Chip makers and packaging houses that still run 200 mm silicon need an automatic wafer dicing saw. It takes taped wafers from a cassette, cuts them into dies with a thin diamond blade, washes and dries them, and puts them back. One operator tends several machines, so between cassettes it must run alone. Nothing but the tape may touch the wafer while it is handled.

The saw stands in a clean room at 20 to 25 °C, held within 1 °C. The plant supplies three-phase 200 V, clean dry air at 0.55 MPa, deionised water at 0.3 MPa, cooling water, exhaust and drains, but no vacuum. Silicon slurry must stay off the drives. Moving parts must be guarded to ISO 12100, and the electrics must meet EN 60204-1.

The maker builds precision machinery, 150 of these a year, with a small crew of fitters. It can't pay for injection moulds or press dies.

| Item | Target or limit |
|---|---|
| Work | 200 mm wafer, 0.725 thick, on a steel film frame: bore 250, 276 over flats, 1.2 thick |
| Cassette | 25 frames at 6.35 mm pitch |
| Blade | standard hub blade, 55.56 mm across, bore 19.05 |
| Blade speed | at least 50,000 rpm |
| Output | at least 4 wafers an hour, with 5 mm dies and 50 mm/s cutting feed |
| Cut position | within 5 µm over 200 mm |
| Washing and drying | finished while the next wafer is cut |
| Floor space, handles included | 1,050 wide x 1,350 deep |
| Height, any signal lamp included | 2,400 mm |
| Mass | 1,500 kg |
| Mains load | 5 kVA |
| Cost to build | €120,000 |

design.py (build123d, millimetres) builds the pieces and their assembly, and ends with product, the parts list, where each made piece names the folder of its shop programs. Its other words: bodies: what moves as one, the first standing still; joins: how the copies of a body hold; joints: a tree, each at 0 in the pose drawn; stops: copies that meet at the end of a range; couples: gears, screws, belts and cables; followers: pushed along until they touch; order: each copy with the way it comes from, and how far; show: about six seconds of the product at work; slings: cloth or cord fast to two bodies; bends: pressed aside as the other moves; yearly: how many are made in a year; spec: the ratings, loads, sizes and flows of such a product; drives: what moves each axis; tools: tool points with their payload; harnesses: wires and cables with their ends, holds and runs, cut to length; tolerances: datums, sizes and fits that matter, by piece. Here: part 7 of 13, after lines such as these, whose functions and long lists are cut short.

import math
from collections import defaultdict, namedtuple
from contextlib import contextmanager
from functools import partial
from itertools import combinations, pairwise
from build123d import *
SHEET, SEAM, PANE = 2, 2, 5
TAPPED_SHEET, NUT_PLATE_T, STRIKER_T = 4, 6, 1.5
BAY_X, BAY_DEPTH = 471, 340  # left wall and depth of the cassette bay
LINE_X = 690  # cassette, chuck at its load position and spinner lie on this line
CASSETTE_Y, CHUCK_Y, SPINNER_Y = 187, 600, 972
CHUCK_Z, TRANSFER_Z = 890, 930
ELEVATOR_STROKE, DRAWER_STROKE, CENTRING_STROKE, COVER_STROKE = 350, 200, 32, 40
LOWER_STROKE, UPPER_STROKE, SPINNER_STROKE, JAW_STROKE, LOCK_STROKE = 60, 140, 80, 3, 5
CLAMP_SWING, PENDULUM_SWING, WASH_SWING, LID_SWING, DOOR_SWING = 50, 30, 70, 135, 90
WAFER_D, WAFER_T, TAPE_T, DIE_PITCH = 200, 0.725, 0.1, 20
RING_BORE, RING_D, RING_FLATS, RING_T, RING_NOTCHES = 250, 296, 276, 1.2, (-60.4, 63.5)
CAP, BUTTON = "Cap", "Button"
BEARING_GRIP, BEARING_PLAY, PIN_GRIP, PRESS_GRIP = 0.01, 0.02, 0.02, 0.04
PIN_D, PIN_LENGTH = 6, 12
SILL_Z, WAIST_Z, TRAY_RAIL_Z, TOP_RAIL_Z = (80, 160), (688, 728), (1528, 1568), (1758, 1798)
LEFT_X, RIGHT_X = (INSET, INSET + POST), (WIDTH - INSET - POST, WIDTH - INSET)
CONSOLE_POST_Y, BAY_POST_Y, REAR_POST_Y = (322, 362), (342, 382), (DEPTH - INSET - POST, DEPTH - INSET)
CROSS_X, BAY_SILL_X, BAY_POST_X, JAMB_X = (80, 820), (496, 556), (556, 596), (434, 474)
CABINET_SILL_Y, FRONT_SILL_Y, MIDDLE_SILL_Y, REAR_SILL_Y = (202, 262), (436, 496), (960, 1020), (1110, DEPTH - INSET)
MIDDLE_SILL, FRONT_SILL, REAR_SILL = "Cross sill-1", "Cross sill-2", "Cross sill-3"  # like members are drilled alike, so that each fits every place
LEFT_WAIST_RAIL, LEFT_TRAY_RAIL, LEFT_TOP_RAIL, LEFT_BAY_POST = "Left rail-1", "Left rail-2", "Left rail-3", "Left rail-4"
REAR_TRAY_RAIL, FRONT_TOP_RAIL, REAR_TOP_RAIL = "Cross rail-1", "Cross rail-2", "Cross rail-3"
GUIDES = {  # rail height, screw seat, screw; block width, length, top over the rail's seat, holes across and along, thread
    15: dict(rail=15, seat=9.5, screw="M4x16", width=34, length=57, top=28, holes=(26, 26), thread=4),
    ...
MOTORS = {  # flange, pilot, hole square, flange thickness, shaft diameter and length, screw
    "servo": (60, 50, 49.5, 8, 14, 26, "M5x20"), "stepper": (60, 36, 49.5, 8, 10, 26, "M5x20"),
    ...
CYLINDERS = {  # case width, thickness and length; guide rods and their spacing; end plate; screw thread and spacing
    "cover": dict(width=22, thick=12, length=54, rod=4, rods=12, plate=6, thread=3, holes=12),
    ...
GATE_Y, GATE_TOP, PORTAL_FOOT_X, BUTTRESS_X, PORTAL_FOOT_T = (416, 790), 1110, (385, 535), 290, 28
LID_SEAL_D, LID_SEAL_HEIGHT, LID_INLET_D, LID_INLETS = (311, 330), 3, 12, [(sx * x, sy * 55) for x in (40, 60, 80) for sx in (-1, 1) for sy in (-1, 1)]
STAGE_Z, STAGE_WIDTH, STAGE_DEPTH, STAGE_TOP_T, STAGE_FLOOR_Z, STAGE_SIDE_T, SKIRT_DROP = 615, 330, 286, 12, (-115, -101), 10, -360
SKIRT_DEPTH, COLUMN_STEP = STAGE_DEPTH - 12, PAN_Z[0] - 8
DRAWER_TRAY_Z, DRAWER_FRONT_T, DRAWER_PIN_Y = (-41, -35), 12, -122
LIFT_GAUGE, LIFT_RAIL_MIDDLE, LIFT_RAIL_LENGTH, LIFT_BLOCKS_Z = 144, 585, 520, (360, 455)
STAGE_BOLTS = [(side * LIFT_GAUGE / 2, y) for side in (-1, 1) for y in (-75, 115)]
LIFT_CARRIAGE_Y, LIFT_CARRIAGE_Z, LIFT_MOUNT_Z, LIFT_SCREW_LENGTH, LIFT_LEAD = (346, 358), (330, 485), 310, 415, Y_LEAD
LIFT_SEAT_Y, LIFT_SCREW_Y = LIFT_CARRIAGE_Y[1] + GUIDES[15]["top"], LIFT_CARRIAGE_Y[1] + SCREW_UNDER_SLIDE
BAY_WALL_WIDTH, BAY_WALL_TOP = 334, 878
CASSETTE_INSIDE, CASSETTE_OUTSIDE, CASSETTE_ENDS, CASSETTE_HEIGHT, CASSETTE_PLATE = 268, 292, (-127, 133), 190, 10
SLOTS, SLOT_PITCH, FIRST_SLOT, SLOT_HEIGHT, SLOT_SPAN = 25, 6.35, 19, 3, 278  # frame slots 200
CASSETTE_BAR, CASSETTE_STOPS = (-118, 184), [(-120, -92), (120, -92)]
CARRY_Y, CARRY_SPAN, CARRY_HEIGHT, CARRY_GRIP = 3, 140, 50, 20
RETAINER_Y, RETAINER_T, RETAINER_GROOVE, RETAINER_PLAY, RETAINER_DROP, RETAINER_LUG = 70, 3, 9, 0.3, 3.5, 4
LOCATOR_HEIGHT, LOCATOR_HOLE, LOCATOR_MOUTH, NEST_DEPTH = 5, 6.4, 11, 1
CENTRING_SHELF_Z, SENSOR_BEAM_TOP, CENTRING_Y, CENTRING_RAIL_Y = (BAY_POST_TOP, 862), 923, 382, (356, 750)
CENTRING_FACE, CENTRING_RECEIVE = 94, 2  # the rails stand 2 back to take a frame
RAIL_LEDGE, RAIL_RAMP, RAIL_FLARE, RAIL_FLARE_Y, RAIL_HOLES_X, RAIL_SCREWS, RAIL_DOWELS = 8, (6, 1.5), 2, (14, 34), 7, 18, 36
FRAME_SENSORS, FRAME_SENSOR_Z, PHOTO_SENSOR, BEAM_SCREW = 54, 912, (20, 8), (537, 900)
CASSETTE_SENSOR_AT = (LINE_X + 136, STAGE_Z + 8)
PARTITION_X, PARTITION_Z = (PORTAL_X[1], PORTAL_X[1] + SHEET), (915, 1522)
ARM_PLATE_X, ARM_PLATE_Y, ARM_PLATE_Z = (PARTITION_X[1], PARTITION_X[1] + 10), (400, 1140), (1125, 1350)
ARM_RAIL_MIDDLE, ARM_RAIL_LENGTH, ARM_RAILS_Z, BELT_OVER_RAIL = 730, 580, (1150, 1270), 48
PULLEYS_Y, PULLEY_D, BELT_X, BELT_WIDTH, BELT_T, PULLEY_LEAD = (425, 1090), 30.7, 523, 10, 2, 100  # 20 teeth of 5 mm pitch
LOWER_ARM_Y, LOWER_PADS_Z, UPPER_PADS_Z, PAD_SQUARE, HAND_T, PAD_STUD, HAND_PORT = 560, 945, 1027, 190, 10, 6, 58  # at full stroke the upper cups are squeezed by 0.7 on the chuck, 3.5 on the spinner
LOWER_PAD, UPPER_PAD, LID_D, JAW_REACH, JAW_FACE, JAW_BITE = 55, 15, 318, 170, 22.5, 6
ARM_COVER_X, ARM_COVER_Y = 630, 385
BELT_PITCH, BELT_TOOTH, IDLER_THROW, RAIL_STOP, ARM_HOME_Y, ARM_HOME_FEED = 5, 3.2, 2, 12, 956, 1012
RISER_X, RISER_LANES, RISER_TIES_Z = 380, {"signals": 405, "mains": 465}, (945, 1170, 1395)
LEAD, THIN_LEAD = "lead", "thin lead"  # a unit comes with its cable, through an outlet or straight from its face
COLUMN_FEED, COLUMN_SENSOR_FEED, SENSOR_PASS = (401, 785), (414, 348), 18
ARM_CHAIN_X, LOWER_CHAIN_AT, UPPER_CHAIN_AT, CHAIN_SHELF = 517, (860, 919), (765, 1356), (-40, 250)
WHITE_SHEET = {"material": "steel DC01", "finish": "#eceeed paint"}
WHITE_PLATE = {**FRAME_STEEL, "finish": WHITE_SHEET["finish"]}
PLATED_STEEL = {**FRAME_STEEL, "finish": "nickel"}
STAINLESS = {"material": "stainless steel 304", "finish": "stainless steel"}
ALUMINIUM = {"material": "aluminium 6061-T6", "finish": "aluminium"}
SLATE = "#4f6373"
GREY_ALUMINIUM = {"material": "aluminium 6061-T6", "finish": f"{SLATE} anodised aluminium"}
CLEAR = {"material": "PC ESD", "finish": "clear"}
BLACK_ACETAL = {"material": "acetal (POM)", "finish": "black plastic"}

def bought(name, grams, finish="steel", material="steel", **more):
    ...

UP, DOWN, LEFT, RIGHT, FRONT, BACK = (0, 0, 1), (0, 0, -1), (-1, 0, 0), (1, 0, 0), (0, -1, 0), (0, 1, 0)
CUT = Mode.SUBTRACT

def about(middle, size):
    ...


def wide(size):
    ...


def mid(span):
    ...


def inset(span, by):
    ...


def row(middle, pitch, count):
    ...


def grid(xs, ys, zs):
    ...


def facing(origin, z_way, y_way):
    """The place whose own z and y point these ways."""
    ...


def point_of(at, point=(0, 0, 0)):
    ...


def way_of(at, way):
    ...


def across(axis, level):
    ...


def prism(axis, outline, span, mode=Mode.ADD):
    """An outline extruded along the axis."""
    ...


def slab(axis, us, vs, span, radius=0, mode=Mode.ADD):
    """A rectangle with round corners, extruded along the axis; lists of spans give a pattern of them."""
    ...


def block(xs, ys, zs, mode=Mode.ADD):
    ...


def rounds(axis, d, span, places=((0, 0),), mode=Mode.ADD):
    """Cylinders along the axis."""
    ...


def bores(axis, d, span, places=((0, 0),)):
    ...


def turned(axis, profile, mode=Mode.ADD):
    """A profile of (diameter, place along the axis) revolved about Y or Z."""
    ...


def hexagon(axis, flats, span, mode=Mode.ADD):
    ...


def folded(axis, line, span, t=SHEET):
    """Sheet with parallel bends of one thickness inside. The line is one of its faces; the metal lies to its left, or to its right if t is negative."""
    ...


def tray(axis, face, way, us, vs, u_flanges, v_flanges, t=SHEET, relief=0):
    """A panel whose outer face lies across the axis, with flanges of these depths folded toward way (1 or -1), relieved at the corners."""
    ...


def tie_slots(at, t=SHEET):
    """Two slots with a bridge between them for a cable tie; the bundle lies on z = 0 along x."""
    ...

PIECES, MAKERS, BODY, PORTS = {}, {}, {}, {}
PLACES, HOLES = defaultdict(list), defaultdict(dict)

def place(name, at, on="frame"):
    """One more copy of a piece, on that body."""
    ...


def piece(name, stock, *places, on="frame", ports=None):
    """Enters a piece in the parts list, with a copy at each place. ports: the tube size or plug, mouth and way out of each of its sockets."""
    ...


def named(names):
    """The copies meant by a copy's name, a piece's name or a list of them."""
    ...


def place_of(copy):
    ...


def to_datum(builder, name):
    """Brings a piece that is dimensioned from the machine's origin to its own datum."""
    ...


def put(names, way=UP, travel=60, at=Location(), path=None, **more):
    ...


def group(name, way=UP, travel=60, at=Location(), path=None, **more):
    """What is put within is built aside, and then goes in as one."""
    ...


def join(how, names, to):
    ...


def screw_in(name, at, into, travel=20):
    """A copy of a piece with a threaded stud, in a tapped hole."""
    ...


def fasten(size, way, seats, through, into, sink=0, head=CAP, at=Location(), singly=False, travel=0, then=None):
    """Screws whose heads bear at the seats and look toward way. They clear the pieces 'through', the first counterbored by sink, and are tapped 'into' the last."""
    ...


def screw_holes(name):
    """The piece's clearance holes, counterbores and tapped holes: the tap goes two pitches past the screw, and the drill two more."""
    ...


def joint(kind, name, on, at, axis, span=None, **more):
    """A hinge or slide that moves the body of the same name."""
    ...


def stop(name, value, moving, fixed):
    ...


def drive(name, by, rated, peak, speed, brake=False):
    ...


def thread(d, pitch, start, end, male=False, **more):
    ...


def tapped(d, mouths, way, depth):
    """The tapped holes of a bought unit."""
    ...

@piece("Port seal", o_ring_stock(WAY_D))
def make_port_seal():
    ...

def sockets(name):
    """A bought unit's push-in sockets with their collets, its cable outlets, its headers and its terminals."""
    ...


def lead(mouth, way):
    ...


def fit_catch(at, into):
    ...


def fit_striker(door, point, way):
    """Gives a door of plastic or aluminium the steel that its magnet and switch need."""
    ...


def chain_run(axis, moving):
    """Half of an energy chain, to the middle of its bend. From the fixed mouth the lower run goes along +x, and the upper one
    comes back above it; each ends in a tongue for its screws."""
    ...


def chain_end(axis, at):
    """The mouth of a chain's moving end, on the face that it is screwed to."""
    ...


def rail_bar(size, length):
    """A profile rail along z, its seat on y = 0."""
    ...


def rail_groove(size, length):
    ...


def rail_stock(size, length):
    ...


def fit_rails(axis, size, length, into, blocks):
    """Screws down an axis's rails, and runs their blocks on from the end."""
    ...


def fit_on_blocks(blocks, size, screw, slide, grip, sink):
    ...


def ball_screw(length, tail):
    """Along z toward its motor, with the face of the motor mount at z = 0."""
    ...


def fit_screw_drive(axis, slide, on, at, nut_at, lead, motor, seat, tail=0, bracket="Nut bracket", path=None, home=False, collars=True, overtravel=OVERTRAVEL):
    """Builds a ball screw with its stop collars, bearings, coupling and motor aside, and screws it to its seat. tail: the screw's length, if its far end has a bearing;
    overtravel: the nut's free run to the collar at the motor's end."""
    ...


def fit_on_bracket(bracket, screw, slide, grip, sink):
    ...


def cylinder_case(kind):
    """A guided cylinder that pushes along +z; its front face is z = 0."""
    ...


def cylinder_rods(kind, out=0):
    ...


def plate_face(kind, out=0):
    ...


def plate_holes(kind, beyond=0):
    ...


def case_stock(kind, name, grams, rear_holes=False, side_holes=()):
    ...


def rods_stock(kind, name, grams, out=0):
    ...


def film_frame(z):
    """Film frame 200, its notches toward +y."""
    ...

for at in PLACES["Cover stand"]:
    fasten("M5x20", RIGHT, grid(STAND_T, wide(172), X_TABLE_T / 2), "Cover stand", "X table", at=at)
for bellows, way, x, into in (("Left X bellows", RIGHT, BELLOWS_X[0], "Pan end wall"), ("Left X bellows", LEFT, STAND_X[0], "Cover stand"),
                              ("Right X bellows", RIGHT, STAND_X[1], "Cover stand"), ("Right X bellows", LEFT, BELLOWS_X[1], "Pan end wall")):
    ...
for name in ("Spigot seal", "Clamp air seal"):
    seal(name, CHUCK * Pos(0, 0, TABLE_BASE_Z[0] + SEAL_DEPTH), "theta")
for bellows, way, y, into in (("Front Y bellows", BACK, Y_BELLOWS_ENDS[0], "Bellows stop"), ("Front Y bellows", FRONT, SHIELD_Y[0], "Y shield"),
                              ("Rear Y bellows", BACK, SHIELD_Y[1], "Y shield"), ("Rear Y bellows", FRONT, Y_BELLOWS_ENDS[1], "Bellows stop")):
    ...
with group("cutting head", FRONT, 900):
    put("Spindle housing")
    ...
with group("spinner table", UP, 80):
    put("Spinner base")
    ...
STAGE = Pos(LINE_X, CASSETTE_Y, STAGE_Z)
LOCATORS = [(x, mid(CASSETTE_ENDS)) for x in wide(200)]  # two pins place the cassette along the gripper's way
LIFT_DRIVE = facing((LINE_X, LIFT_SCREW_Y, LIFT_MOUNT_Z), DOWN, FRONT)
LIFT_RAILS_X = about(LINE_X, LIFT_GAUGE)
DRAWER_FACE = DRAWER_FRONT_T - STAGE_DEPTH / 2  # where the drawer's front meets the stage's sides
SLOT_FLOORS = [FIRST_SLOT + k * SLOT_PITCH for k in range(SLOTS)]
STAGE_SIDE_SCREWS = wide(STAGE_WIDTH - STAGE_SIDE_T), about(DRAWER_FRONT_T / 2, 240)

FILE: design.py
@piece("Elevator screw", {**PIECES["Y screw"], "grams": 690})
def make_elevator_screw():
    with BuildPart() as p:
        ball_screw(LIFT_SCREW_LENGTH, tail=False)
    return p.part


@piece("Elevator carriage", ALUMINIUM, Pos(LINE_X, LIFT_CARRIAGE_Y[0], LIFT_CARRIAGE_Z[0]), on="elevator")
def make_elevator_carriage():
    with BuildPart() as p:
        slab("Y", about(LINE_X, LIFT_GAUGE + 44), LIFT_CARRIAGE_Z, LIFT_CARRIAGE_Y, 4)
        to_datum(p, "Elevator carriage")
        screw_holes("Elevator carriage")
    return p.part


@piece("Elevator arm", ALUMINIUM, *(Pos(x, LIFT_CARRIAGE_Y[0], LIFT_CARRIAGE_Z[0]) for x in LIFT_RAILS_X), on="elevator")
def make_elevator_arm():
    with BuildPart() as p:
        root, top = LIFT_CARRIAGE_Z[1] - LIFT_CARRIAGE_Z[0], STAGE_Z + STAGE_FLOOR_Z[0] - LIFT_CARRIAGE_Z[0]
        prism("X", [(0, 0), (0, root), (-16, root, 4), (-16, top), (-256, top), (-256, top - 30), (-26, 0)], wide(10))
        screw_holes("Elevator arm")
    return p.part


@piece("Bay wall", STAINLESS, Pos(LINE_X, BAY_DEPTH, SILL_Z[1] + 5))
def make_bay_wall():
    with BuildPart() as p:
        span = (BAY_DEPTH, BAY_DEPTH + SHEET)
        block(about(LINE_X, BAY_WALL_WIDTH), span, (SILL_Z[1] + 5, BAY_WALL_TOP))
        slab("Y", [about(x, 14) for x in LIFT_RAILS_X], (LIFT_CARRIAGE_Z[0] - 6, LIFT_CARRIAGE_Z[1] + ELEVATOR_STROKE + 6), span, 3, CUT)
        slab("Y", *map(about, CASSETTE_SENSOR_AT, PHOTO_SENSOR), span, 3, CUT)
        to_datum(p, "Bay wall")
        screw_holes("Bay wall")
    return p.part


@piece("Stage floor", ALUMINIUM, STAGE, on="elevator")
def make_stage_floor():
    with BuildPart() as p:
        slab("Z", wide(STAGE_WIDTH), wide(STAGE_DEPTH), STAGE_FLOOR_Z, 3)
        screw_holes("Stage floor")
    return p.part


@piece("Stage skirt", {**WHITE_SHEET, "finish": f"{SLATE} paint"}, STAGE, on="elevator")
def make_stage_skirt():
    with BuildPart() as p:
        tray("Y", -STAGE_DEPTH / 2, 1, wide(STAGE_WIDTH), (SKIRT_DROP, STAGE_FLOOR_Z[0]), (SKIRT_DEPTH, SKIRT_DEPTH), (0, 24))
        screw_holes("Stage skirt")
    return p.part


@piece("Stage side", ALUMINIUM, *(STAGE * Pos(x, DRAWER_FRONT_T / 2, 0) * Rot(0, 0, turn) for x, turn in zip(wide(STAGE_WIDTH), (180, 0))), on="elevator")
def make_stage_side():
    with BuildPart() as p:
        length = wide(STAGE_DEPTH - DRAWER_FRONT_T)
        block((-STAGE_SIDE_T, 0), length, (STAGE_FLOOR_Z[1], -STAGE_TOP_T))
        block((-STAGE_SIDE_T, -6), length, inset(DRAWER_TRAY_Z, -0.1), CUT)
        bores("X", PIN_D - PIN_GRIP, (-STAGE_SIDE_T, 0), [(DRAWER_PIN_Y - DRAWER_FRONT_T / 2, DRAWER_TRAY_Z[1])])
        screw_holes("Stage side")
    return p.part


@piece("Stage top", ALUMINIUM, STAGE, on="elevator")
def make_stage_top():
    with BuildPart() as p:
        slab("Z", wide(STAGE_WIDTH), wide(STAGE_DEPTH), (-STAGE_TOP_T, 0), 3)
        bores("Z", 10, (-STAGE_TOP_T, 0), STAGE_BOLTS)
        bores("Z", PIN_D - PIN_GRIP, (-STAGE_TOP_T, 0), LOCATORS)
        screw_holes("Stage top")
    return p.part


@piece("Drawer tray", BLACK_ACETAL, STAGE, on="drawer")
def make_drawer_tray():
    with BuildPart() as p:
        block(wide(STAGE_WIDTH - 12.4), (DRAWER_FACE, STAGE_DEPTH / 2 - 2), DRAWER_TRAY_Z)
        slab("Z", wide(50), (115, STAGE_DEPTH), DRAWER_TRAY_Z, 8, CUT)  # room for the gripper
        with BuildSketch(across("Z", DRAWER_TRAY_Z[1])) as nest:  # keeps the frame in place as the drawer moves
            with Locations((0, DRAWER_FACE + RING_FLATS / 2)):
                Circle(RING_D / 2 + 0.5)
                Rectangle(RING_FLATS + 1, RING_D, mode=Mode.INTERSECT)
        extrude(nest.sketch, -NEST_DEPTH, mode=CUT)
        rebate = (DRAWER_FACE - 10, DRAWER_PIN_Y + PIN_D / 2 + DRAWER_STROKE)  # its end meets the stop pin
        slab("Z", about(STAGE_WIDTH / 2, 32), rebate, about(DRAWER_TRAY_Z[1], PIN_D + 0.4), 3.5, CUT)
        bores("Z", 10, DRAWER_TRAY_Z, STAGE_BOLTS)
        screw_holes("Drawer tray")
    return p.part


@piece("Drawer front", ALUMINIUM, STAGE, on="drawer")
def make_drawer_front():
    with BuildPart() as p:
        block(wide(STAGE_WIDTH), (-STAGE_DEPTH / 2, DRAWER_FACE), inset((STAGE_FLOOR_Z[1], -STAGE_TOP_T), 1.5))
        block(wide(240), (DRAWER_FACE, DRAWER_FACE + 8), (DRAWER_TRAY_Z[0] - 8, DRAWER_TRAY_Z[0]))
        slab("Y", wide(106), (-65, -28), (-STAGE_DEPTH / 2, DRAWER_FACE - 3), 4, CUT)
        screw_holes("Drawer front")
    return p.part


@piece("Cassette guide", BLACK_ACETAL, *(STAGE * Rot(0, 0, turn) * Pos(CASSETTE_OUTSIDE / 2 + 0.2, 0, 0) for turn in (0, 180)), on="elevator")
def make_cassette_guide():
    with BuildPart() as p:
        prism("Y", [(0, 0), (16, 0), (16, 10), (3, 10), (0, 5)], wide(200))
        screw_holes("Cassette guide")
    return p.part


@piece("Cassette side", GREY_ALUMINIUM, *(STAGE * Pos(0, mid(CASSETTE_ENDS), 0) * Rot(0, 0, turn) for turn in (0, 180)), on="cassette")
def make_cassette_side():
    with BuildPart() as p:
        length = wide(CASSETTE_ENDS[1] - CASSETTE_ENDS[0])
        block((-CASSETTE_OUTSIDE / 2, -CASSETTE_INSIDE / 2), length, (0, CASSETTE_HEIGHT))
        slab("Y", wide(SLOT_SPAN), [(z, z + SLOT_HEIGHT) for z in SLOT_FLOORS], length, mode=CUT)
        block(wide(CASSETTE_INSIDE + 2 * RETAINER_GROOVE), about(mid(CASSETTE_ENDS) - RETAINER_Y, RETAINER_T + RETAINER_PLAY), (0, CASSETTE_HEIGHT), CUT)
        screw_holes("Cassette side")
    return p.part


@piece("Cassette bottom", GREY_ALUMINIUM, STAGE, on="cassette")
def make_cassette_bottom():
    with BuildPart() as p:
        block(wide(CASSETTE_INSIDE), CASSETTE_ENDS, (0, CASSETTE_PLATE))
        bores("Z", 6, (CASSETTE_PLATE - 5, CASSETTE_PLATE), CASSETTE_STOPS)
        with Locations(*(facing((*at, 0), DOWN, BACK) for at in LOCATORS)):
            CounterSinkHole(LOCATOR_HOLE / 2, LOCATOR_MOUTH / 2, counter_sink_angle=90)
        screw_holes("Cassette bottom")
    return p.part


@piece("Cassette top", GREY_ALUMINIUM, STAGE * Pos(0, 0, CASSETTE_HEIGHT - CASSETTE_PLATE), on="cassette")
def make_cassette_top():
    with BuildPart() as p:
        block(wide(CASSETTE_INSIDE), (-100, CASSETTE_ENDS[1]), (0, CASSETTE_PLATE))
        bores("Z", 6, (0, 5), CASSETTE_STOPS)
        screw_holes("Cassette top")
    return p.part


@piece("Cassette stop rod", GREY_ALUMINIUM, *(STAGE * Pos(x, y, CASSETTE_HEIGHT / 2) for x, y in CASSETTE_STOPS), on="cassette")
def make_cassette_stop_rod():
    with BuildPart() as p:
        rounds("Z", 5.9, wide(CASSETTE_HEIGHT - 2 * CASSETTE_PLATE + 10))
    return p.part


@piece("Cassette handle", ALUMINIUM, STAGE * Pos(0, *CASSETTE_BAR), on="cassette")
def make_cassette_handle():
    with BuildPart() as p:
        rounds("X", 10, wide(CASSETTE_INSIDE))
        screw_holes("Cassette handle")
    return p.part


@piece("Carrying handle", bought(f"bow handle {CARRY_SPAN} x {CARRY_HEIGHT}, tapped M5", 150, GREY_ALUMINIUM["finish"], "aluminium", threads=tapped(5, grid(wide(CARRY_SPAN), 0, 0), UP, 10)),
       STAGE * Pos(0, CARRY_Y, CASSETTE_HEIGHT), on="cassette")
def make_carrying_handle():
    """Over the centre of mass, so that the cassette hangs level."""
    with BuildPart() as p:
        for x in wide(CARRY_SPAN):
            prism("X", [(-11, 0), (11, 0), (11, CARRY_HEIGHT + 1, 10), (-11, CARRY_HEIGHT + 1, 10)], about(x, 10))
        rounds("X", CARRY_GRIP, wide(CARRY_SPAN), [(0, CARRY_HEIGHT - CARRY_GRIP / 2)])
        screw_holes("Carrying handle")
    return p.part


@piece("Frame retainer", STAINLESS, STAGE * Pos(0, RETAINER_Y, 0), on="retainer")
def make_frame_retainer():
    """A comb in a groove of the cassette's side, behind the frames' flats. It stands on the stage with its gaps at the slots;
    when the cassette is lifted it drops onto its lower lug, and its teeth bar them."""
    with BuildPart() as p:
        span, edge, top = wide(RETAINER_T), CASSETTE_INSIDE / 2, CASSETTE_HEIGHT - CASSETTE_PLATE - RETAINER_PLAY
        foot = CASSETTE_PLATE + RETAINER_DROP
        slab("Y", inset((edge, edge + RETAINER_GROOVE), RETAINER_PLAY / 2), (0, CASSETTE_HEIGHT - 1), span, 1)
        slab("Y", about(edge, 2 * RETAINER_LUG), [(foot, foot + RETAINER_LUG), (top - RETAINER_LUG, top)], span)
        slab("Y", (0, SLOT_SPAN / 2 + RETAINER_PLAY), [inset((z, z + SLOT_HEIGHT), -RETAINER_PLAY / 2) for z in SLOT_FLOORS], span, 0.5, CUT)
    return p.part


@piece("Framed wafer", bought("wafer 200 on film frame 200", 210, "#66808f paint", "stainless steel 420", prop=True), *(STAGE * Pos(0, 0, z) for z in SLOT_FLOORS[1::3]), on="cassette")
def make_framed_wafer():
    with BuildPart() as p:
        film_frame(0)
        turned("Z", [(0, 0), (RING_BORE, 0), (RING_BORE, TAPE_T), (WAFER_D, TAPE_T), (WAFER_D, TAPE_T + WAFER_T), (0, TAPE_T + WAFER_T)])
    return p.part


joint("slide", "elevator", "frame", (LINE_X, LIFT_CARRIAGE_Y[1], mid(LIFT_BLOCKS_Z)), UP, (0, ELEVATOR_STROKE))
put("Elevator column", path=[[0, -120, 0], [0, 0, 600]])
fasten("M8x25", FRONT, grid(LIFT_RAILS_X, FRONT_SILL_Y[0] - 16, about(mid(SILL_Z) + 2, 36)), "Elevator column", FRONT_SILL, 34)
lift_blocks = [place("Small guide block", facing(at, UP, FRONT), "elevator") for at in grid(LIFT_RAILS_X, LIFT_SEAT_Y, LIFT_BLOCKS_Z)]
fit_rails("Elevator", 15, LIFT_RAIL_LENGTH, "Elevator column", lift_blocks)
lift_bracket, lift_motor = fit_screw_drive("Elevator", "elevator", "frame", LIFT_DRIVE, LIFT_DRIVE * Pos(0, 0, LIFT_MOUNT_Z - LIFT_BLOCKS_Z[0]), LIFT_LEAD, "Braked stepper",
                                           "Elevator column", path=[[0, -150, 0], [0, 0, 600]], home=True)
drive("elevator", lift_motor, 900, 1300, 100, brake=True)
with group("elevator carriage", UP, 560):
    put("Elevator carriage")
    put("Elevator arm", FRONT)
    fasten("M5x20", BACK, grid(LIFT_RAILS_X, LIFT_CARRIAGE_Y[1] - 5.5, about(mid(LIFT_CARRIAGE_Z), 124)), "Elevator carriage", "Elevator arm", 5.5)
fit_on_blocks(lift_blocks, 15, "M4x12", "Elevator carriage", 6, 6)
fit_on_bracket(lift_bracket, "M6x25", "Elevator carriage", 5.5, 6.5)
put("Bay wall", path=[[0, -255, 0], [0, 0, 500]])
for post, x in ((LEFT_BAY_POST, mid(BAY_POST_X)), ("Right bay post", RIGHT_X[0] + 10)):
    fasten("M4x6", FRONT, grid(x, BAY_DEPTH, (260, 700)), "Bay wall", post, head=BUTTON)
cassette_sensor = place("Frame sensor", Pos(CASSETTE_SENSOR_AT[0], BAY_DEPTH, CASSETTE_SENSOR_AT[1]))  # sees the back of a cassette on the lowered stage
put(cassette_sensor, FRONT, 30)
join("glue", cassette_sensor, "Bay wall")
with group("inspection stage", UP, 650):
    put("Drawer tray")
    put("Drawer front", FRONT)
    fasten("M3x16", UP, grid(wide(220), DRAWER_FACE + 4, DRAWER_TRAY_Z[1]), "Drawer tray", "Drawer front", at=STAGE)
    fit_striker("Drawer front", point_of(STAGE, (0, DRAWER_FACE, STAGE_FLOOR_Z[1] + 7)), BACK)
    put("Stage side-1", LEFT)
    put("Stage side-2", RIGHT)
    put("Stage top")
    drawer_pin = place("Parallel pin", STAGE * facing((STAGE_WIDTH / 2, DRAWER_PIN_Y, DRAWER_TRAY_Z[1]), LEFT, UP), "elevator")
    put(drawer_pin, RIGHT, 20)
    put("Cassette guide")
    locators = [place("Parallel pin", STAGE * Pos(*at, LOCATOR_HEIGHT - PIN_LENGTH), "elevator") for at in LOCATORS]
    put(locators, UP, 15)
    join("press", locators, "Stage top")
    fasten("M4x12", UP, [point_of(at, (9, y, 5.5)) for at in PLACES["Cassette guide"] for y in wide(140)], "Cassette guide", "Stage top", 4.5)
    fasten("M4x16", UP, grid(*STAGE_SIDE_SCREWS, -4.5), "Stage top", "Stage side", 4.5, at=STAGE)
    with group("stage floor", DOWN):
        put("Stage floor")
        fit_catch(STAGE * facing((0, DRAWER_FACE + STRIKER_T, STAGE_FLOOR_Z[1]), BACK, DOWN), "Stage floor")
    fasten("M4x16", DOWN, grid(*STAGE_SIDE_SCREWS, STAGE_FLOOR_Z[0] + 6), "Stage floor", "Stage side", 6, at=STAGE)
    put("Stage skirt", DOWN)
    fasten("M4x12", DOWN, grid(wide(260), 15 - STAGE_DEPTH / 2, STAGE_FLOOR_Z[0] - SHEET), "Stage skirt", "Stage floor", head=BUTTON, at=STAGE)
fasten("M5x20", UP, [(x, y, STAGE_FLOOR_Z[1] - 5.5) for x, y in STAGE_BOLTS], "Stage floor", "Elevator arm", 5.5, at=STAGE, travel=140)
join("press", drawer_pin, "Stage side-2")
joint("slide", "drawer", "elevator", point_of(STAGE, (0, 0, DRAWER_TRAY_Z[0])), FRONT, (0, DRAWER_STROKE), after={"cassette door": DOOR_SWING, "elevator": ELEVATOR_STROKE})
stop("drawer", 0, "Drawer front", "Stage side")
stop("drawer", DRAWER_STROKE, "Drawer tray", drawer_pin)
with group("cassette", UP, 320):
    put("Cassette bottom")
    put("Cassette stop rod")
    with group("cassette top"):
        put("Cassette top")
        put("Carrying handle")
        fasten("M5x12", DOWN, grid(wide(CARRY_SPAN), CARRY_Y, CASSETTE_HEIGHT - 4.5), "Cassette top", "Carrying handle", 5.5, at=STAGE)
    for name, side in zip(named("Cassette side"), (-1, 1)):
        if side > 0:
            put("Frame retainer", RIGHT, 20)
        put(name, (side, 0, 0))
        face = side * (CASSETTE_OUTSIDE / 2 - 4.5)
        for plate, z in zip(("Cassette bottom", "Cassette top"), inset((0, CASSETTE_HEIGHT), CASSETTE_PLATE / 2)):
            fasten("M4x16", (side, 0, 0), grid(face, about(mid(CASSETTE_ENDS), 160), z), name, plate, 4.5, at=STAGE)
        if side < 0:
            put("Cassette handle")
        fasten("M4x16", (side, 0, 0), [(face, *CASSETTE_BAR)], name, "Cassette handle", 4.5, at=STAGE)
    put("Framed wafer", BACK, 290)
joint("slide", "cassette", "elevator", point_of(STAGE), UP, (0, 12), comes_out=True)  # it stands on its locating pins, and is lifted off by hand
stop("cassette", 0, "Cassette bottom", "Stage top")
joint("slide", "retainer", "cassette", point_of(STAGE, ((CASSETTE_INSIDE + RETAINER_GROOVE) / 2, RETAINER_Y, 0)), UP, (-RETAINER_DROP, RETAINER_PLAY))
stop("retainer", -RETAINER_DROP, "Frame retainer", "Cassette bottom")
stop("retainer", RETAINER_PLAY, "Frame retainer", "Cassette top")


# ======== Centring rails
CENTRING = {side: facing((LINE_X + way[0] * CENTRING_FACE, CENTRING_Y, CENTRING_SHELF_Z[1] + CYLINDERS["centring"]["thick"] / 2), way, UP) for side, way in (("left", LEFT), ("right", RIGHT))}
CENTRING_AIR = f"three-position guided air cylinder 12 x {CENTRING_STROKE}, first stroke {CENTRING_RECEIVE}, spring return, with two reed switches"
CENTRING_PORTS, CENTRING_LEAD = {"air": (-7, -15, -64), "receive": (7, -15, -64)}, (0, -11, -50)
RAIL_WALL = RING_FLATS / 2 + 0.1
CARRIER_REACH = RAIL_WALL + RAIL_HOLES_X - CENTRING_FACE - plate_face("centring")  # to the rail's screws and dowels


@piece("Centring shelf", ALUMINIUM, Pos(LINE_X, BAY_POST_Y[0], CENTRING_SHELF_Z[0]))
def make_centring_shelf():
    with BuildPart() as p:
        block(wide(BAY_WALL_WIDTH), (0, GATE_Y[0] - BAY_POST_Y[0]), (0, CENTRING_SHELF_Z[1] - CENTRING_SHELF_Z[0]))
        for d, mouth in (*((10, mouth) for mouth in CENTRING_PORTS.values()), (8, CENTRING_LEAD)):
            bores("Z", d, (0, CENTRING_SHELF_Z[1] - CENTRING_SHELF_Z[0]), [tuple(point_of(place_of("Centring shelf-1").inverse() * at, mouth)[:2]) for at in CENTRING.values()])
        screw_holes("Centring shelf")
    return p.part


@piece("Sensor beam", {**ALUMINIUM, "finish": WHITE_SHEET["finish"]}, Pos(LINE_X, BAY_POST_Y[0], CENTRING_SHELF_Z[1]))
def make_sensor_beam():
    """Its sensors look into the cassette for frames that stand out."""
    with BuildPart() as p:
        block(wide(BAY_WALL_WIDTH), (0, 10), (0, SENSOR_BEAM_TOP - CENTRING_SHELF_Z[1]))
        slab("Y", [about(x, PHOTO_SENSOR[0]) for x in wide(FRAME_SENSORS)], about(FRAME_SENSOR_Z - CENTRING_SHELF_Z[1], PHOTO_SENSOR[1]), (0, 10), 3, CUT)
        screw_holes("Sensor beam")
    return p.part


@piece("Frame sensor", bought("reflective photo sensor 24 V, 20 x 8", 3, "black plastic", "PBT-GF30"), ports=lead((-5, 10, 0), BACK))
def make_frame_sensor():
    with BuildPart() as p:
        slab("Y", wide(19.9), wide(7.9), (0, 10), 3)
    return p.part


@piece("Centring cylinder case", case_stock("centring", CENTRING_AIR, 200), *CENTRING.values(),
       ports={**{name: (4, mouth, FRONT) for name, mouth in CENTRING_PORTS.items()}, **lead(CENTRING_LEAD, FRONT)})
def make_centring_cylinder_case():
    """Its rear piston sets the rail back to take a frame, the spring shuts it to centre the frame, and the front piston opens it to let the frame down."""
    with BuildPart() as p:
        cylinder_case("centring")
        sockets("Centring cylinder case")
        screw_holes("Centring cylinder case")
    return p.part


@piece("Centring cylinder rod", rods_stock("centring", CENTRING_AIR, 80))
def make_centring_cylinder_rod():
    with BuildPart() as p:
        cylinder_rods("centring")
        screw_holes("Centring cylinder rod")
    return p.part


@piece("Centring carrier", ALUMINIUM)
def make_centring_carrier():
    with BuildPart() as p:
        top = TRANSFER_Z - 8 - CENTRING["left"].position.Z
        prism("X", [(-9, 0), (-9, 10), (14, 10, 7.5), (14, 48), (top, 48), (top, 32), (24, 32, 7.5), (24, 0)], wide(48))
        bores("Y", PIN_D - PIN_GRIP, (top - 10, top), [(x, CARRIER_REACH) for x in wide(RAIL_DOWELS)])
        screw_holes("Centring carrier")
    return p.part


@piece("Centring rail", ALUMINIUM)
def make_centring_rail():
    """The frame's flat lies on the ledge and against the wall, which is x = 0. At each end the wall flares and the ledge slopes, to lead the frame in."""
    with BuildPart() as p:
        ends, (mouth, throat), (run, drop) = wide(CENTRING_RAIL_Y[1] - CENTRING_RAIL_Y[0]), RAIL_FLARE_Y, RAIL_RAMP
        prism("Y", [(-RAIL_LEDGE, -8), (12, -8), (12, 8), (RAIL_FLARE, 8), (0, 3), (0, 0), (-RAIL_LEDGE, 0)], ends)
        for end, way in zip(ends, (1, -1)):
            prism("Z", [(0, end), (RAIL_FLARE, end), (RAIL_FLARE, end + way * mouth), (0, end + way * throat)], (0, 8), CUT)
            prism("X", [(end, 0), (end, -drop), (end + way * run, 0)], (-RAIL_LEDGE, RAIL_FLARE), CUT)
            bores("Z", PIN_D, wide(16), [(RAIL_HOLES_X, y) for y in about(end + way * (CENTRING_Y - CENTRING_RAIL_Y[0]), RAIL_DOWELS)])
        screw_holes("Centring rail")
    return p.part


with group("centring stage", path=[[0, 0, 80], [0, 10, 0], [450, 0, 0]]):
    put("Centring shelf")
    put("Sensor beam")
    fasten("M4x16", DOWN, grid(about(LINE_X, 300), BAY_POST_Y[0] + 5, CENTRING_SHELF_Z[0] + 4.5), "Centring shelf", "Sensor beam", 4.5)
    fasten("M4x6", FRONT, [(BEAM_SCREW[0], BAY_POST_Y[0], BEAM_SCREW[1])], [], "Sensor beam", head=BUTTON)
    frame_sensors = [place("Frame sensor", Pos(x, BAY_POST_Y[0], FRAME_SENSOR_Z)) for x in about(LINE_X, FRAME_SENSORS)]
    put(frame_sensors, BACK, 15)
    for k, (side, at) in enumerate(CENTRING.items(), 1):
        body, case, out = f"{side} rail", f"Centring cylinder case-{k}", way_of(at, UP)
        rod, carrier = place("Centring cylinder rod", at, body), place("Centring carrier", at * Pos(0, 0, plate_face("centring")), body)
        rail = place("Centring rail", Pos(LINE_X + out[0] * RAIL_WALL, mid(CENTRING_RAIL_Y), TRANSFER_Z) * Rot(0, 0, 180 * (side == "left")), body)
        put([case, rod])
        fasten("M4x20", BACK, grid(0, 1, (-12, -78)), case, "Centring shelf", 10, at=at)
        put(carrier, out)
        fasten("M4x16", UP, plate_holes("centring", 10), carrier, rod, at=at)
        holes_x = LINE_X + out[0] * (RAIL_WALL + RAIL_HOLES_X)
        dowels = [place("Parallel pin", Pos(holes_x, y, TRANSFER_Z - 8 - PIN_LENGTH / 2), body) for y in about(CENTRING_Y, RAIL_DOWELS)]
        put(rail)
        fasten("M3x16", UP, grid(holes_x, about(CENTRING_Y, RAIL_SCREWS), TRANSFER_Z + 2), rail, carrier, 6)
        put(dowels, UP, 30)  # reamed through rail and carrier while the rails are shut on a gauge frame
        join("press", dowels, carrier)
        joint("slide", body, "frame", point_of(at), out, (0, CENTRING_STROKE))
        drive(body, [case, rod], 50, 55, 100)  # one valve port feeds both, so the two rails move as one
join("glue", frame_sensors, "Sensor beam")
fasten("M4x20", UP, grid(LIFT_RAILS_X, GATE_Y[0] - 5, CENTRING_SHELF_Z[1]), "Centring shelf", "Elevator column")
fasten("M4x12", FRONT, grid(about(LINE_X, 66), BAY_DEPTH, mid(CENTRING_SHELF_Z)), "Bay wall", "Centring shelf", head=BUTTON)


# ======== Transfer arms
LOWER, UPPER = Pos(LINE_X, LOWER_ARM_Y, LOWER_PADS_Z), Pos(LINE_X, SPINNER_Y, UPPER_PADS_Z)
ARM_BLOCK_X = ARM_PLATE_X[1] + GUIDES[15]["top"]
LOWER_CYLINDER = facing((PARTITION_X[1] + 13, LOWER_ARM_Y, LOWER_PADS_Z + LOWER_PAD + HAND_T + plate_face("lower")), DOWN, RIGHT)
UPPER_CYLINDER = facing((ARM_BLOCK_X + 16 + CYLINDERS["upper"]["thick"] / 2, SPINNER_Y, UPPER_PADS_Z + UPPER_PAD + PANE + HAND_T + plate_face("upper")), DOWN, RIGHT)
JAW_CYLINDER = LOWER * facing((0, -138, LOWER_PAD - CYLINDERS["jaw"]["length"]), DOWN, BACK)
PADS = [(x, y) for x in wide(PAD_SQUARE) for y in wide(PAD_SQUARE)]
HAND = {**ALUMINIUM, "threads": tapped(5, [(x, y, 0) for x, y in PADS], UP, PAD_STUD)}
ARM_CHAIN_UNIT = "energy chain 14 x 14 inside, R48, 20 links, with end brackets"
ARM_CHAINS = {"lower": Pos(ARM_CHAIN_X, *LOWER_CHAIN_AT) * Rot(0, 0, 90), "upper": Pos(ARM_CHAIN_X, *UPPER_CHAIN_AT) * Rot(0, 0, -90)}
PARTITION_TIES = [facing((PARTITION_X[0], 1030, z), LEFT, BACK) for z in (1390, 1110, 960)]
RISER_TIES = {lane: [facing((x, REAR_POST_Y[1], z), FRONT, RIGHT) for z in RISER_TIES_Z] for lane, x in RISER_LANES.items()}
UPPER_FEED = (880, 1385)
BELT_LEVELS = [z + BELT_OVER_RAIL for z in ARM_RAILS_Z]
BELT_RUN = BELT_OVER_RAIL - (PULLEY_D + BELT_T) / 2  # the clamped run, over its rail
IDLER = "tension pulley 5M 20 teeth, on ball bearings and eccentric stud M6"
LOWER_LIFT = f"guided electric cylinder {LOWER_STROKE} stroke, 24 V stepper with encoder and brake"
UPPER_AIR = f"guided air cylinder 20 x {UPPER_STROKE}, with end lock, exhaust throttles and two reed switches"
JAW_AIR = f"guided air cylinder 8 x {JAW_STROKE}, spring return"


def pulley(bore):
    half = BELT_WIDTH / 2 + 0.2
    side = [(bore, half + 1.3), (36, half + 1.3), (36, half), (PULLEY_D, half)]
    turned("Z", side + [(d, -z) for d, z in side[::-1]])


def suction_pad(height, stud):
    cup = [(2, 9), (8.5, 7), (5, 5.25), (8.5, 3.5), (5.5, 2), (10.5, 0), (12, 0), (7.5, 2), (11, 3.5), (7.5, 5.25), (11, 7), (7, 9)]
    turned("Z", [*cup, (7, height - 4), (10, height - 4), (10, height), (5, height), (5, height + stud), (2, height + stud)])


def pad_links(width, span, mode=Mode.ADD):
    """An H that links the four pads."""
    slab("Z", wide(PAD_SQUARE + width), [about(y, width) for y in wide(PAD_SQUARE)], span, 0.45 * width, mode)
    slab("Z", wide(width), wide(PAD_SQUARE), span, mode=mode)


def vacuum_ways(port_y):
    """From the fitting to the channel that lies under the vacuum cover, and down through the pads' threads."""
    bores("X", 4.2, (-20, 0), [(port_y, HAND_T / 2)])
    bores("Z", 7, (2.5, HAND_T), [(0, port_y)])
    pad_links(8, (PAD_STUD, HAND_T), CUT)
    bores("Z", 5, (0, HAND_T), PADS)


@piece("Partition", WHITE_SHEET, Pos(PARTITION_X[0], BAY_DEPTH + 4, PARTITION_Z[0]))
def make_partition():
    """Its rear flange is screwed to the frame, and carries the cables that rise to the electrical tray."""
    with BuildPart() as p:
        flange = (REAR_POST_Y[1], REAR_POST_Y[1] + SHEET)
        folded("Z", [(PARTITION_X[1], BAY_DEPTH + 4), (PARTITION_X[1], flange[1]), (RISER_X, flange[1])], PARTITION_Z)
        block((RISER_X, PARTITION_X[0] - 12), flange, (PARTITION_Z[1], TRAY_RAIL_Z[1] - 8))
        slab("X", about(PULLEYS_Y[1], 66), [about(z, 66) for z in BELT_LEVELS], PARTITION_X, 5, CUT)
        bores("X", SENSOR_PASS, PARTITION_X, [(ARM_HOME_FEED, z) for z in BELT_LEVELS])
        slab("X", about(UPPER_FEED[0], 70), about(UPPER_FEED[1], 30), PARTITION_X, 12, CUT)
        for at in sum(RISER_TIES.values(), PARTITION_TIES):
            tie_slots(at)
        to_datum(p, "Partition")
        screw_holes("Partition")
    return p.part


@piece("Arm base plate", {**ALUMINIUM, "threads": tapped(6, grid(0, PULLEYS_Y[0] - ARM_PLATE_Y[0], [z + IDLER_THROW - ARM_PLATE_Z[0] for z in BELT_LEVELS]), RIGHT, 10)},
       Pos(ARM_PLATE_X[0], ARM_PLATE_Y[0], ARM_PLATE_Z[0]))
def make_arm_base_plate():
    with BuildPart() as p:
        block(ARM_PLATE_X, ARM_PLATE_Y, ARM_PLATE_Z)
        bores("X", MOTORS["stepper"][1] + 1, ARM_PLATE_X, [(PULLEYS_Y[1], z) for z in BELT_LEVELS])
        bores("X", 6, ARM_PLATE_X, [(PULLEYS_Y[0], z + IDLER_THROW) for z in BELT_LEVELS])  # M6
        bores("X", SENSOR_PASS, ARM_PLATE_X, [(ARM_HOME_FEED, z) for z in BELT_LEVELS])
        to_datum(p, "Arm base plate")
        screw_holes("Arm base plate")
    return p.part


@piece("Arm rail", rail_stock(15, ARM_RAIL_LENGTH), *(facing((ARM_PLATE_X[1], ARM_RAIL_MIDDLE, z), BACK, RIGHT) for z in ARM_RAILS_Z))
def make_arm_rail():
    with BuildPart() as p:
        rail_bar(15, ARM_RAIL_LENGTH)
        screw_holes("Arm rail")
    return p.part

@piece("Rail stop", bought("clamp-on end stop for profile rail 15, urethane-faced", 14, "#c98a2b plastic", "aluminium"))
def make_rail_stop():
    with BuildPart() as p:
        slab("Z", wide(30), (4.5, 22), wide(RAIL_STOP), 2)
        rail_groove(15, RAIL_STOP)
    return p.part


@piece("Drive pulley", bought("timing pulley 5M 20 teeth, clamp hub 10", 28, "aluminium", "aluminium"))
def make_drive_pulley():
    with BuildPart() as p:
        pulley(MOTORS["stepper"][4])
    return p.part


@piece("Idler pulley", bought(IDLER, 32, "aluminium", "aluminium"))
def make_idler_pulley():
    with BuildPart() as p:
        pulley(10.06)
    return p.part


@piece("Idler stud", bought(IDLER, 18, threads=[thread(6, 1, (0, IDLER_THROW, ARM_PLATE_X[1] - BELT_X), (0, IDLER_THROW, ARM_PLATE_X[0] + 1 - BELT_X), True)]))
def make_idler_stud():
    """Turned about its screw before that is tightened, it tensions the belt."""
    with BuildPart() as p:
        seat = ARM_PLATE_X[1] - BELT_X
        turned("Z", [(0, seat), (14, seat), (14, -6.55), (10, -6.55), (10, 6.55), (0, 6.55)])
        rounds("Z", 6, (seat - 9, seat), [(0, IDLER_THROW)])
        hexagon("Z", 13, (6.55, 10))
    return p.part


@piece("Arm belt", bought("toothed belt 5M, 10 wide, 1430 long", 40, "black rubber", "rubber"))
def make_arm_belt():
    with BuildPart() as p:
        span = PULLEYS_Y[1] - PULLEYS_Y[0]
        with BuildSketch(Plane.YZ):
            SlotCenterToCenter(span, PULLEY_D + 2 * BELT_T)
            SlotCenterToCenter(span, PULLEY_D, mode=CUT)
        extrude(amount=BELT_WIDTH / 2, both=True)
    return p.part


BELT_TEETH = [(y, BELT_T - 0.3) for y in row(0, BELT_PITCH, 7)]


@piece("Belt clamp", PLATED_STEEL)
def make_belt_clamp():
    """The belt's teeth lie in the grooves along its slit; the step above them passes 2 from the home sensor."""
    with BuildPart() as p:
        block((-8, ARM_BLOCK_X - BELT_X), wide(40), (-9, 21))
        block((-8, -1), wide(40), (9, 21), CUT)
        block((-8, BELT_WIDTH / 2), wide(40), wide(BELT_T), CUT)
        bores("X", BELT_TOOTH, (-8, BELT_WIDTH / 2), BELT_TEETH)
        with Locations(*(facing((BELT_WIDTH / 2, y, z), RIGHT, UP) for y, z in BELT_TEETH)):
            Cone(BELT_TOOTH / 2, 0, 0.3 * BELT_TOOTH, align=(Align.CENTER, Align.CENTER, Align.MIN), mode=CUT)  # drill points
        screw_holes("Belt clamp")
    return p.part


@piece("Lower carriage", ALUMINIUM, Pos(ARM_BLOCK_X, LOWER_ARM_Y, ARM_RAILS_Z[0]), on="lower arm")
def make_lower_carriage():
    """Reaches back under the base plate, so that the upper arm's lid passes its lift."""
    with BuildPart() as p:
        foot, left = LOWER_CYLINDER.position.Z + CYLINDERS["lower"]["length"] - ARM_RAILS_Z[0], PARTITION_X[1] + 2 - ARM_BLOCK_X
        prism("Y", [(left, foot), (10, foot), (10, 42), (0, 42), (0, foot + 10), (left, foot + 10)], wide(76))
        screw_holes("Lower carriage")
    return p.part


@piece("Lower lift case", case_stock("lower", LOWER_LIFT, 520, True, tapped(4, grid(CYLINDERS["lower"]["width"] / 2, 2, (-8, -22)), LEFT, 5)), LOWER_CYLINDER,
       on="lower arm", ports={"cable": (LEAD, (42, 0, -45), RIGHT)})
def make_lower_lift_case():
    with BuildPart() as p:
        cylinder_case("lower")
        sockets("Lower lift case")
        screw_holes("Lower lift case")
    return p.part


@piece("Lower lift rod", rods_stock("lower", LOWER_LIFT, 150), LOWER_CYLINDER, on="lower lift")
def make_lower_lift_rod():
    with BuildPart() as p:
        cylinder_rods("lower")
        screw_holes("Lower lift rod")
    return p.part


@piece("Lower arm plate", HAND, LOWER * Pos(0, 0, LOWER_PAD), on="lower lift")
def make_lower_arm_plate():
    with BuildPart() as p:
        (near, far), root = about(PAD_SQUARE / 2, 20), PARTITION_X[1] + 2 - LINE_X
        prism("Z", [(root, -30), (-20, -30, 8), (-20, -near, 8), (-far, -near, 4), (-far, -far, 4), (-20, -far, 8), (-20, -148, 4), (20, -148, 4), (20, -far, 8), (far, -far, 4), (far, -near, 4),
                    (20, -near, 8), (20, near, 8), (far, near, 4), (far, far, 4), (-far, far, 4), (-far, near, 4), (-20, near, 8), (-20, 30, 8), (root, 30)], (0, HAND_T))
        vacuum_ways(-HAND_PORT)
        screw_holes("Lower arm plate")
    return p.part


@piece("Long suction pad", bought("suction pad 12, conductive rubber bellows with 5 of give, on sprung stem M5", 14, threads=[thread(5, 0.8, (0, 0, LOWER_PAD), (0, 0, LOWER_PAD + PAD_STUD), True)]), *(LOWER * Pos(*at) for at in PADS), on="lower lift")
def make_long_suction_pad():
    with BuildPart() as p:
        suction_pad(LOWER_PAD, PAD_STUD)
    return p.part


@piece("Jaw cylinder case", {**case_stock("jaw", JAW_AIR, 20, rear_holes=True), "finish": "dark grey paint"}, JAW_CYLINDER, on="lower lift", ports={"air": (4, (19, 0, -6), RIGHT)})
def make_jaw_cylinder_case():
    with BuildPart() as p:
        cylinder_case("jaw")
        sockets("Jaw cylinder case")
        screw_holes("Jaw cylinder case")
    return p.part


@piece("Jaw cylinder rod", rods_stock("jaw", JAW_AIR, 12), JAW_CYLINDER, on="gripper")
def make_jaw_cylinder_rod():
    with BuildPart() as p:
        cylinder_rods("jaw")
        screw_holes("Jaw cylinder rod")
    return p.part


@piece("Fixed jaw", STAINLESS, LOWER, on="lower lift")
def make_fixed_jaw():
    with BuildPart() as p:
        prism("X", [(-JAW_REACH, JAW_FACE - 2), (-116, JAW_FACE - 2), (-116, LOWER_PAD), (-128, LOWER_PAD), (-128, JAW_FACE, 5.3), (2 - JAW_REACH, JAW_FACE), (-JAW_REACH, JAW_FACE - 1)], wide(36))
        screw_holes("Fixed jaw")
    return p.part


@piece("Moving jaw", STAINLESS, LOWER, on="gripper")
def make_moving_jaw():
    with BuildPart() as p:
        face, top = JAW_FACE + JAW_STROKE, LOWER_PAD - CYLINDERS["jaw"]["length"] - plate_face("jaw")
        prism("X", [(-JAW_REACH, face + 0.6), (2 - JAW_REACH, face), (-133.5, face), (-133.5, top), (-146, top), (8 - JAW_REACH, face + 1.5), (-JAW_REACH, face + 1.5)], wide(36))
        screw_holes("Moving jaw")
    return p.part


@piece("Upper carriage", ALUMINIUM, Pos(ARM_BLOCK_X, SPINNER_Y, ARM_RAILS_Z[1]), on="upper arm")
def make_upper_carriage():
    with BuildPart() as p:
        slab("X", wide(80), (-58, 42), (0, 16), 4)
        screw_holes("Upper carriage")
    return p.part


@piece("Upper lift case", case_stock("upper", UPPER_AIR, 1050), UPPER_CYLINDER, on="upper arm", ports={"up": (4, (44, 8, -140), RIGHT), "down": (4, (44, 8, -188), RIGHT), **lead((40, -6, -188), RIGHT)})
def make_upper_lift_case():
    with BuildPart() as p:
        cylinder_case("upper")
        sockets("Upper lift case")
        screw_holes("Upper lift case")
    return p.part


@piece("Upper lift rod", rods_stock("upper", UPPER_AIR, 400), UPPER_CYLINDER, on="upper lift")
def make_upper_lift_rod():
    with BuildPart() as p:
        cylinder_rods("upper")
        screw_holes("Upper lift rod")
    return p.part


@piece("Upper arm plate", HAND, UPPER * Pos(0, 0, UPPER_PAD + PANE), on="upper lift")
def make_upper_arm_plate():
    with BuildPart() as p:
        (near, far), root = about(PAD_SQUARE / 2, 20), ARM_BLOCK_X + 16 - LINE_X
        half = [(root, 30), (-20, 30, 8), (-20, near, 8), (-far, near, 4), (-far, far, 4), (far, far, 4), (far, near, 4), (20, near, 8)]
        prism("Z", half + [(x, -y, *radius) for x, y, *radius in half[::-1]], (0, HAND_T))
        vacuum_ways(HAND_PORT)
        screw_holes("Upper arm plate")
    return p.part


@piece("Spinner lid", CLEAR, UPPER * Pos(0, 0, UPPER_PAD), on="upper lift")
def make_spinner_lid():
    """Comes down with the upper arm and shuts the spinner's well on its seal; the exhaust draws clean air down through the holes over the wafer."""
    with BuildPart() as p:
        rounds("Z", LID_D, (0, PANE))
        bores("Z", 5.5, (0, PANE), PADS)
        bores("Z", LID_INLET_D, (0, PANE), LID_INLETS)
    return p.part


@piece("Short suction pad", bought("suction pad 12, conductive rubber bellows with 5 of give, on stem M5", 6, threads=[thread(5, 0.8, (0, 0, UPPER_PAD), (0, 0, UPPER_PAD + PANE + PAD_STUD), True)]), *(UPPER * Pos(*at) for at in PADS), on="upper lift")
def make_short_suction_pad():
    with BuildPart() as p:
        suction_pad(UPPER_PAD, PANE + PAD_STUD)
    return p.part


@piece("Vacuum cover", STAINLESS)
def make_vacuum_cover():
    with BuildPart() as p:
        pad_links(16, (0, 1))
    return p.part


@piece("Arm chain fixed run", bought(ARM_CHAIN_UNIT, 22, "black plastic", "PA6-GF30"))
def make_arm_chain_fixed_run():
    with BuildPart() as p:
        chain_run("Arm", moving=False)
        screw_holes("Arm chain fixed run")
    return p.part


@piece("Arm chain", bought(ARM_CHAIN_UNIT, 53, "black plastic", "PA6-GF30"))
def make_arm_chain():
    with BuildPart() as p:
        chain_run("Arm", moving=True)
        screw_holes("Arm chain")
    return p.part


@piece("Chain shelf", WHITE_PLATE, *(Pos(*point_of(at, (mid(CHAIN_SHELF), 0, 0))) for at in ARM_CHAINS.values()))
def make_chain_shelf():
    with BuildPart() as p:
        block((PARTITION_X[1] - ARM_CHAIN_X, 11), wide(CHAIN_SHELF[1] - CHAIN_SHELF[0]), (-TAPPED_SHEET, 0))
        screw_holes("Chain shelf")
    return p.part


@piece("Lower chain bracket", STAINLESS, Pos(ARM_CHAIN_X, LOWER_ARM_Y + CYLINDERS["lower"]["width"] / 2, chain_end("Arm", ARM_CHAINS["lower"]).position.Z), on="lower arm")
def make_lower_chain_bracket():
    with BuildPart() as p:
        reach = chain_end("Arm", ARM_CHAINS["lower"]).position.Y - place_of("Lower chain bracket-1").position.Y
        folded("X", [(0, 34), (0, -TAPPED_SHEET), (reach, -TAPPED_SHEET)], wide(16), TAPPED_SHEET)
        screw_holes("Lower chain bracket")
    return p.part


@piece("Upper chain bracket", STAINLESS, Pos(ARM_BLOCK_X + 16, SPINNER_Y, ARM_RAILS_Z[1]), on="upper arm")
def make_upper_chain_bracket():
    with BuildPart() as p:
        (x, mouth, top), side = point_of(chain_end("Arm", ARM_CHAINS["upper"])), ARM_BLOCK_X + 16 + TAPPED_SHEET
        folded("Y", [(side, ARM_RAILS_Z[1] + 12), (side, top), (x - 13, top)], (mouth, SPINNER_Y + 32), TAPPED_SHEET)
        to_datum(p, "Upper chain bracket")
        screw_holes("Upper chain bracket")
    return p.part


@piece("Arm cover", WHITE_SHEET, Pos(PARTITION_X[1], ARM_COVER_Y, ARM_PLATE_Z[0]))
def make_arm_cover():
    with BuildPart() as p:
        wall, back = PARTITION_X[1], ARM_PLATE_Y[1]
        folded("Z", [(wall, ARM_COVER_Y - 20), (wall, ARM_COVER_Y + SHEET), (ARM_COVER_X - SHEET, ARM_COVER_Y + SHEET), (ARM_COVER_X - SHEET, back), (wall, back)],
               (ARM_PLATE_Z[0], PARTITION_Z[1]), -SHEET)
        to_datum(p, "Arm cover")
        screw_holes("Arm cover")
    return p.part

def fit_hand(plate, port_y):
    """An arm's plate with its bonded vacuum cover and its fitting."""
    at = place_of(plate)
    cover = place("Vacuum cover", at * Pos(0, 0, HAND_T), BODY[plate])
    put(plate)
    put(cover)
    join("glue", cover, plate)
    return screw_in("Hose fitting", at * facing((-20, port_y, HAND_T / 2), LEFT, UP), plate)


ARMS = {"lower": (LOWER_ARM_Y, ARM_RAILS_Z[0], CASSETTE_Y + RING_FLATS / 2 - JAW_BITE + JAW_REACH), "upper": (SPINNER_Y, ARM_RAILS_Z[1], CHUCK_Y)}  # y, rail, foremost y
arm_blocks = [place("Small guide block", facing((ARM_PLATE_X[1], y, z), BACK, RIGHT), f"{arm} arm") for arm, (y, z, _) in ARMS.items()]
with group("partition", path=[[5, 0, 0], [0, 900, 0]]):
    put("Partition")
    put("Chain shelf", RIGHT)
join("weld", "Chain shelf", "Partition")
fasten("M4x6", BACK, grid(list(RISER_LANES.values()), REAR_POST_Y[1] + SHEET, mid(TRAY_RAIL_Z)), "Partition", REAR_TRAY_RAIL, head=BUTTON)
put("Arm base plate", path=[[100, 0, 0], [0, -15, 0], [320, 0, 0]])
fasten("M6x25", RIGHT, grid(ARM_PLATE_X[1] - 6.5, about(620, 320), BELT_LEVELS), ["Arm base plate", "Partition"], "Portal", 6.5)
fit_rails("Arm", 15, ARM_RAIL_LENGTH, "Arm base plate", arm_blocks)
arm_motors = {}
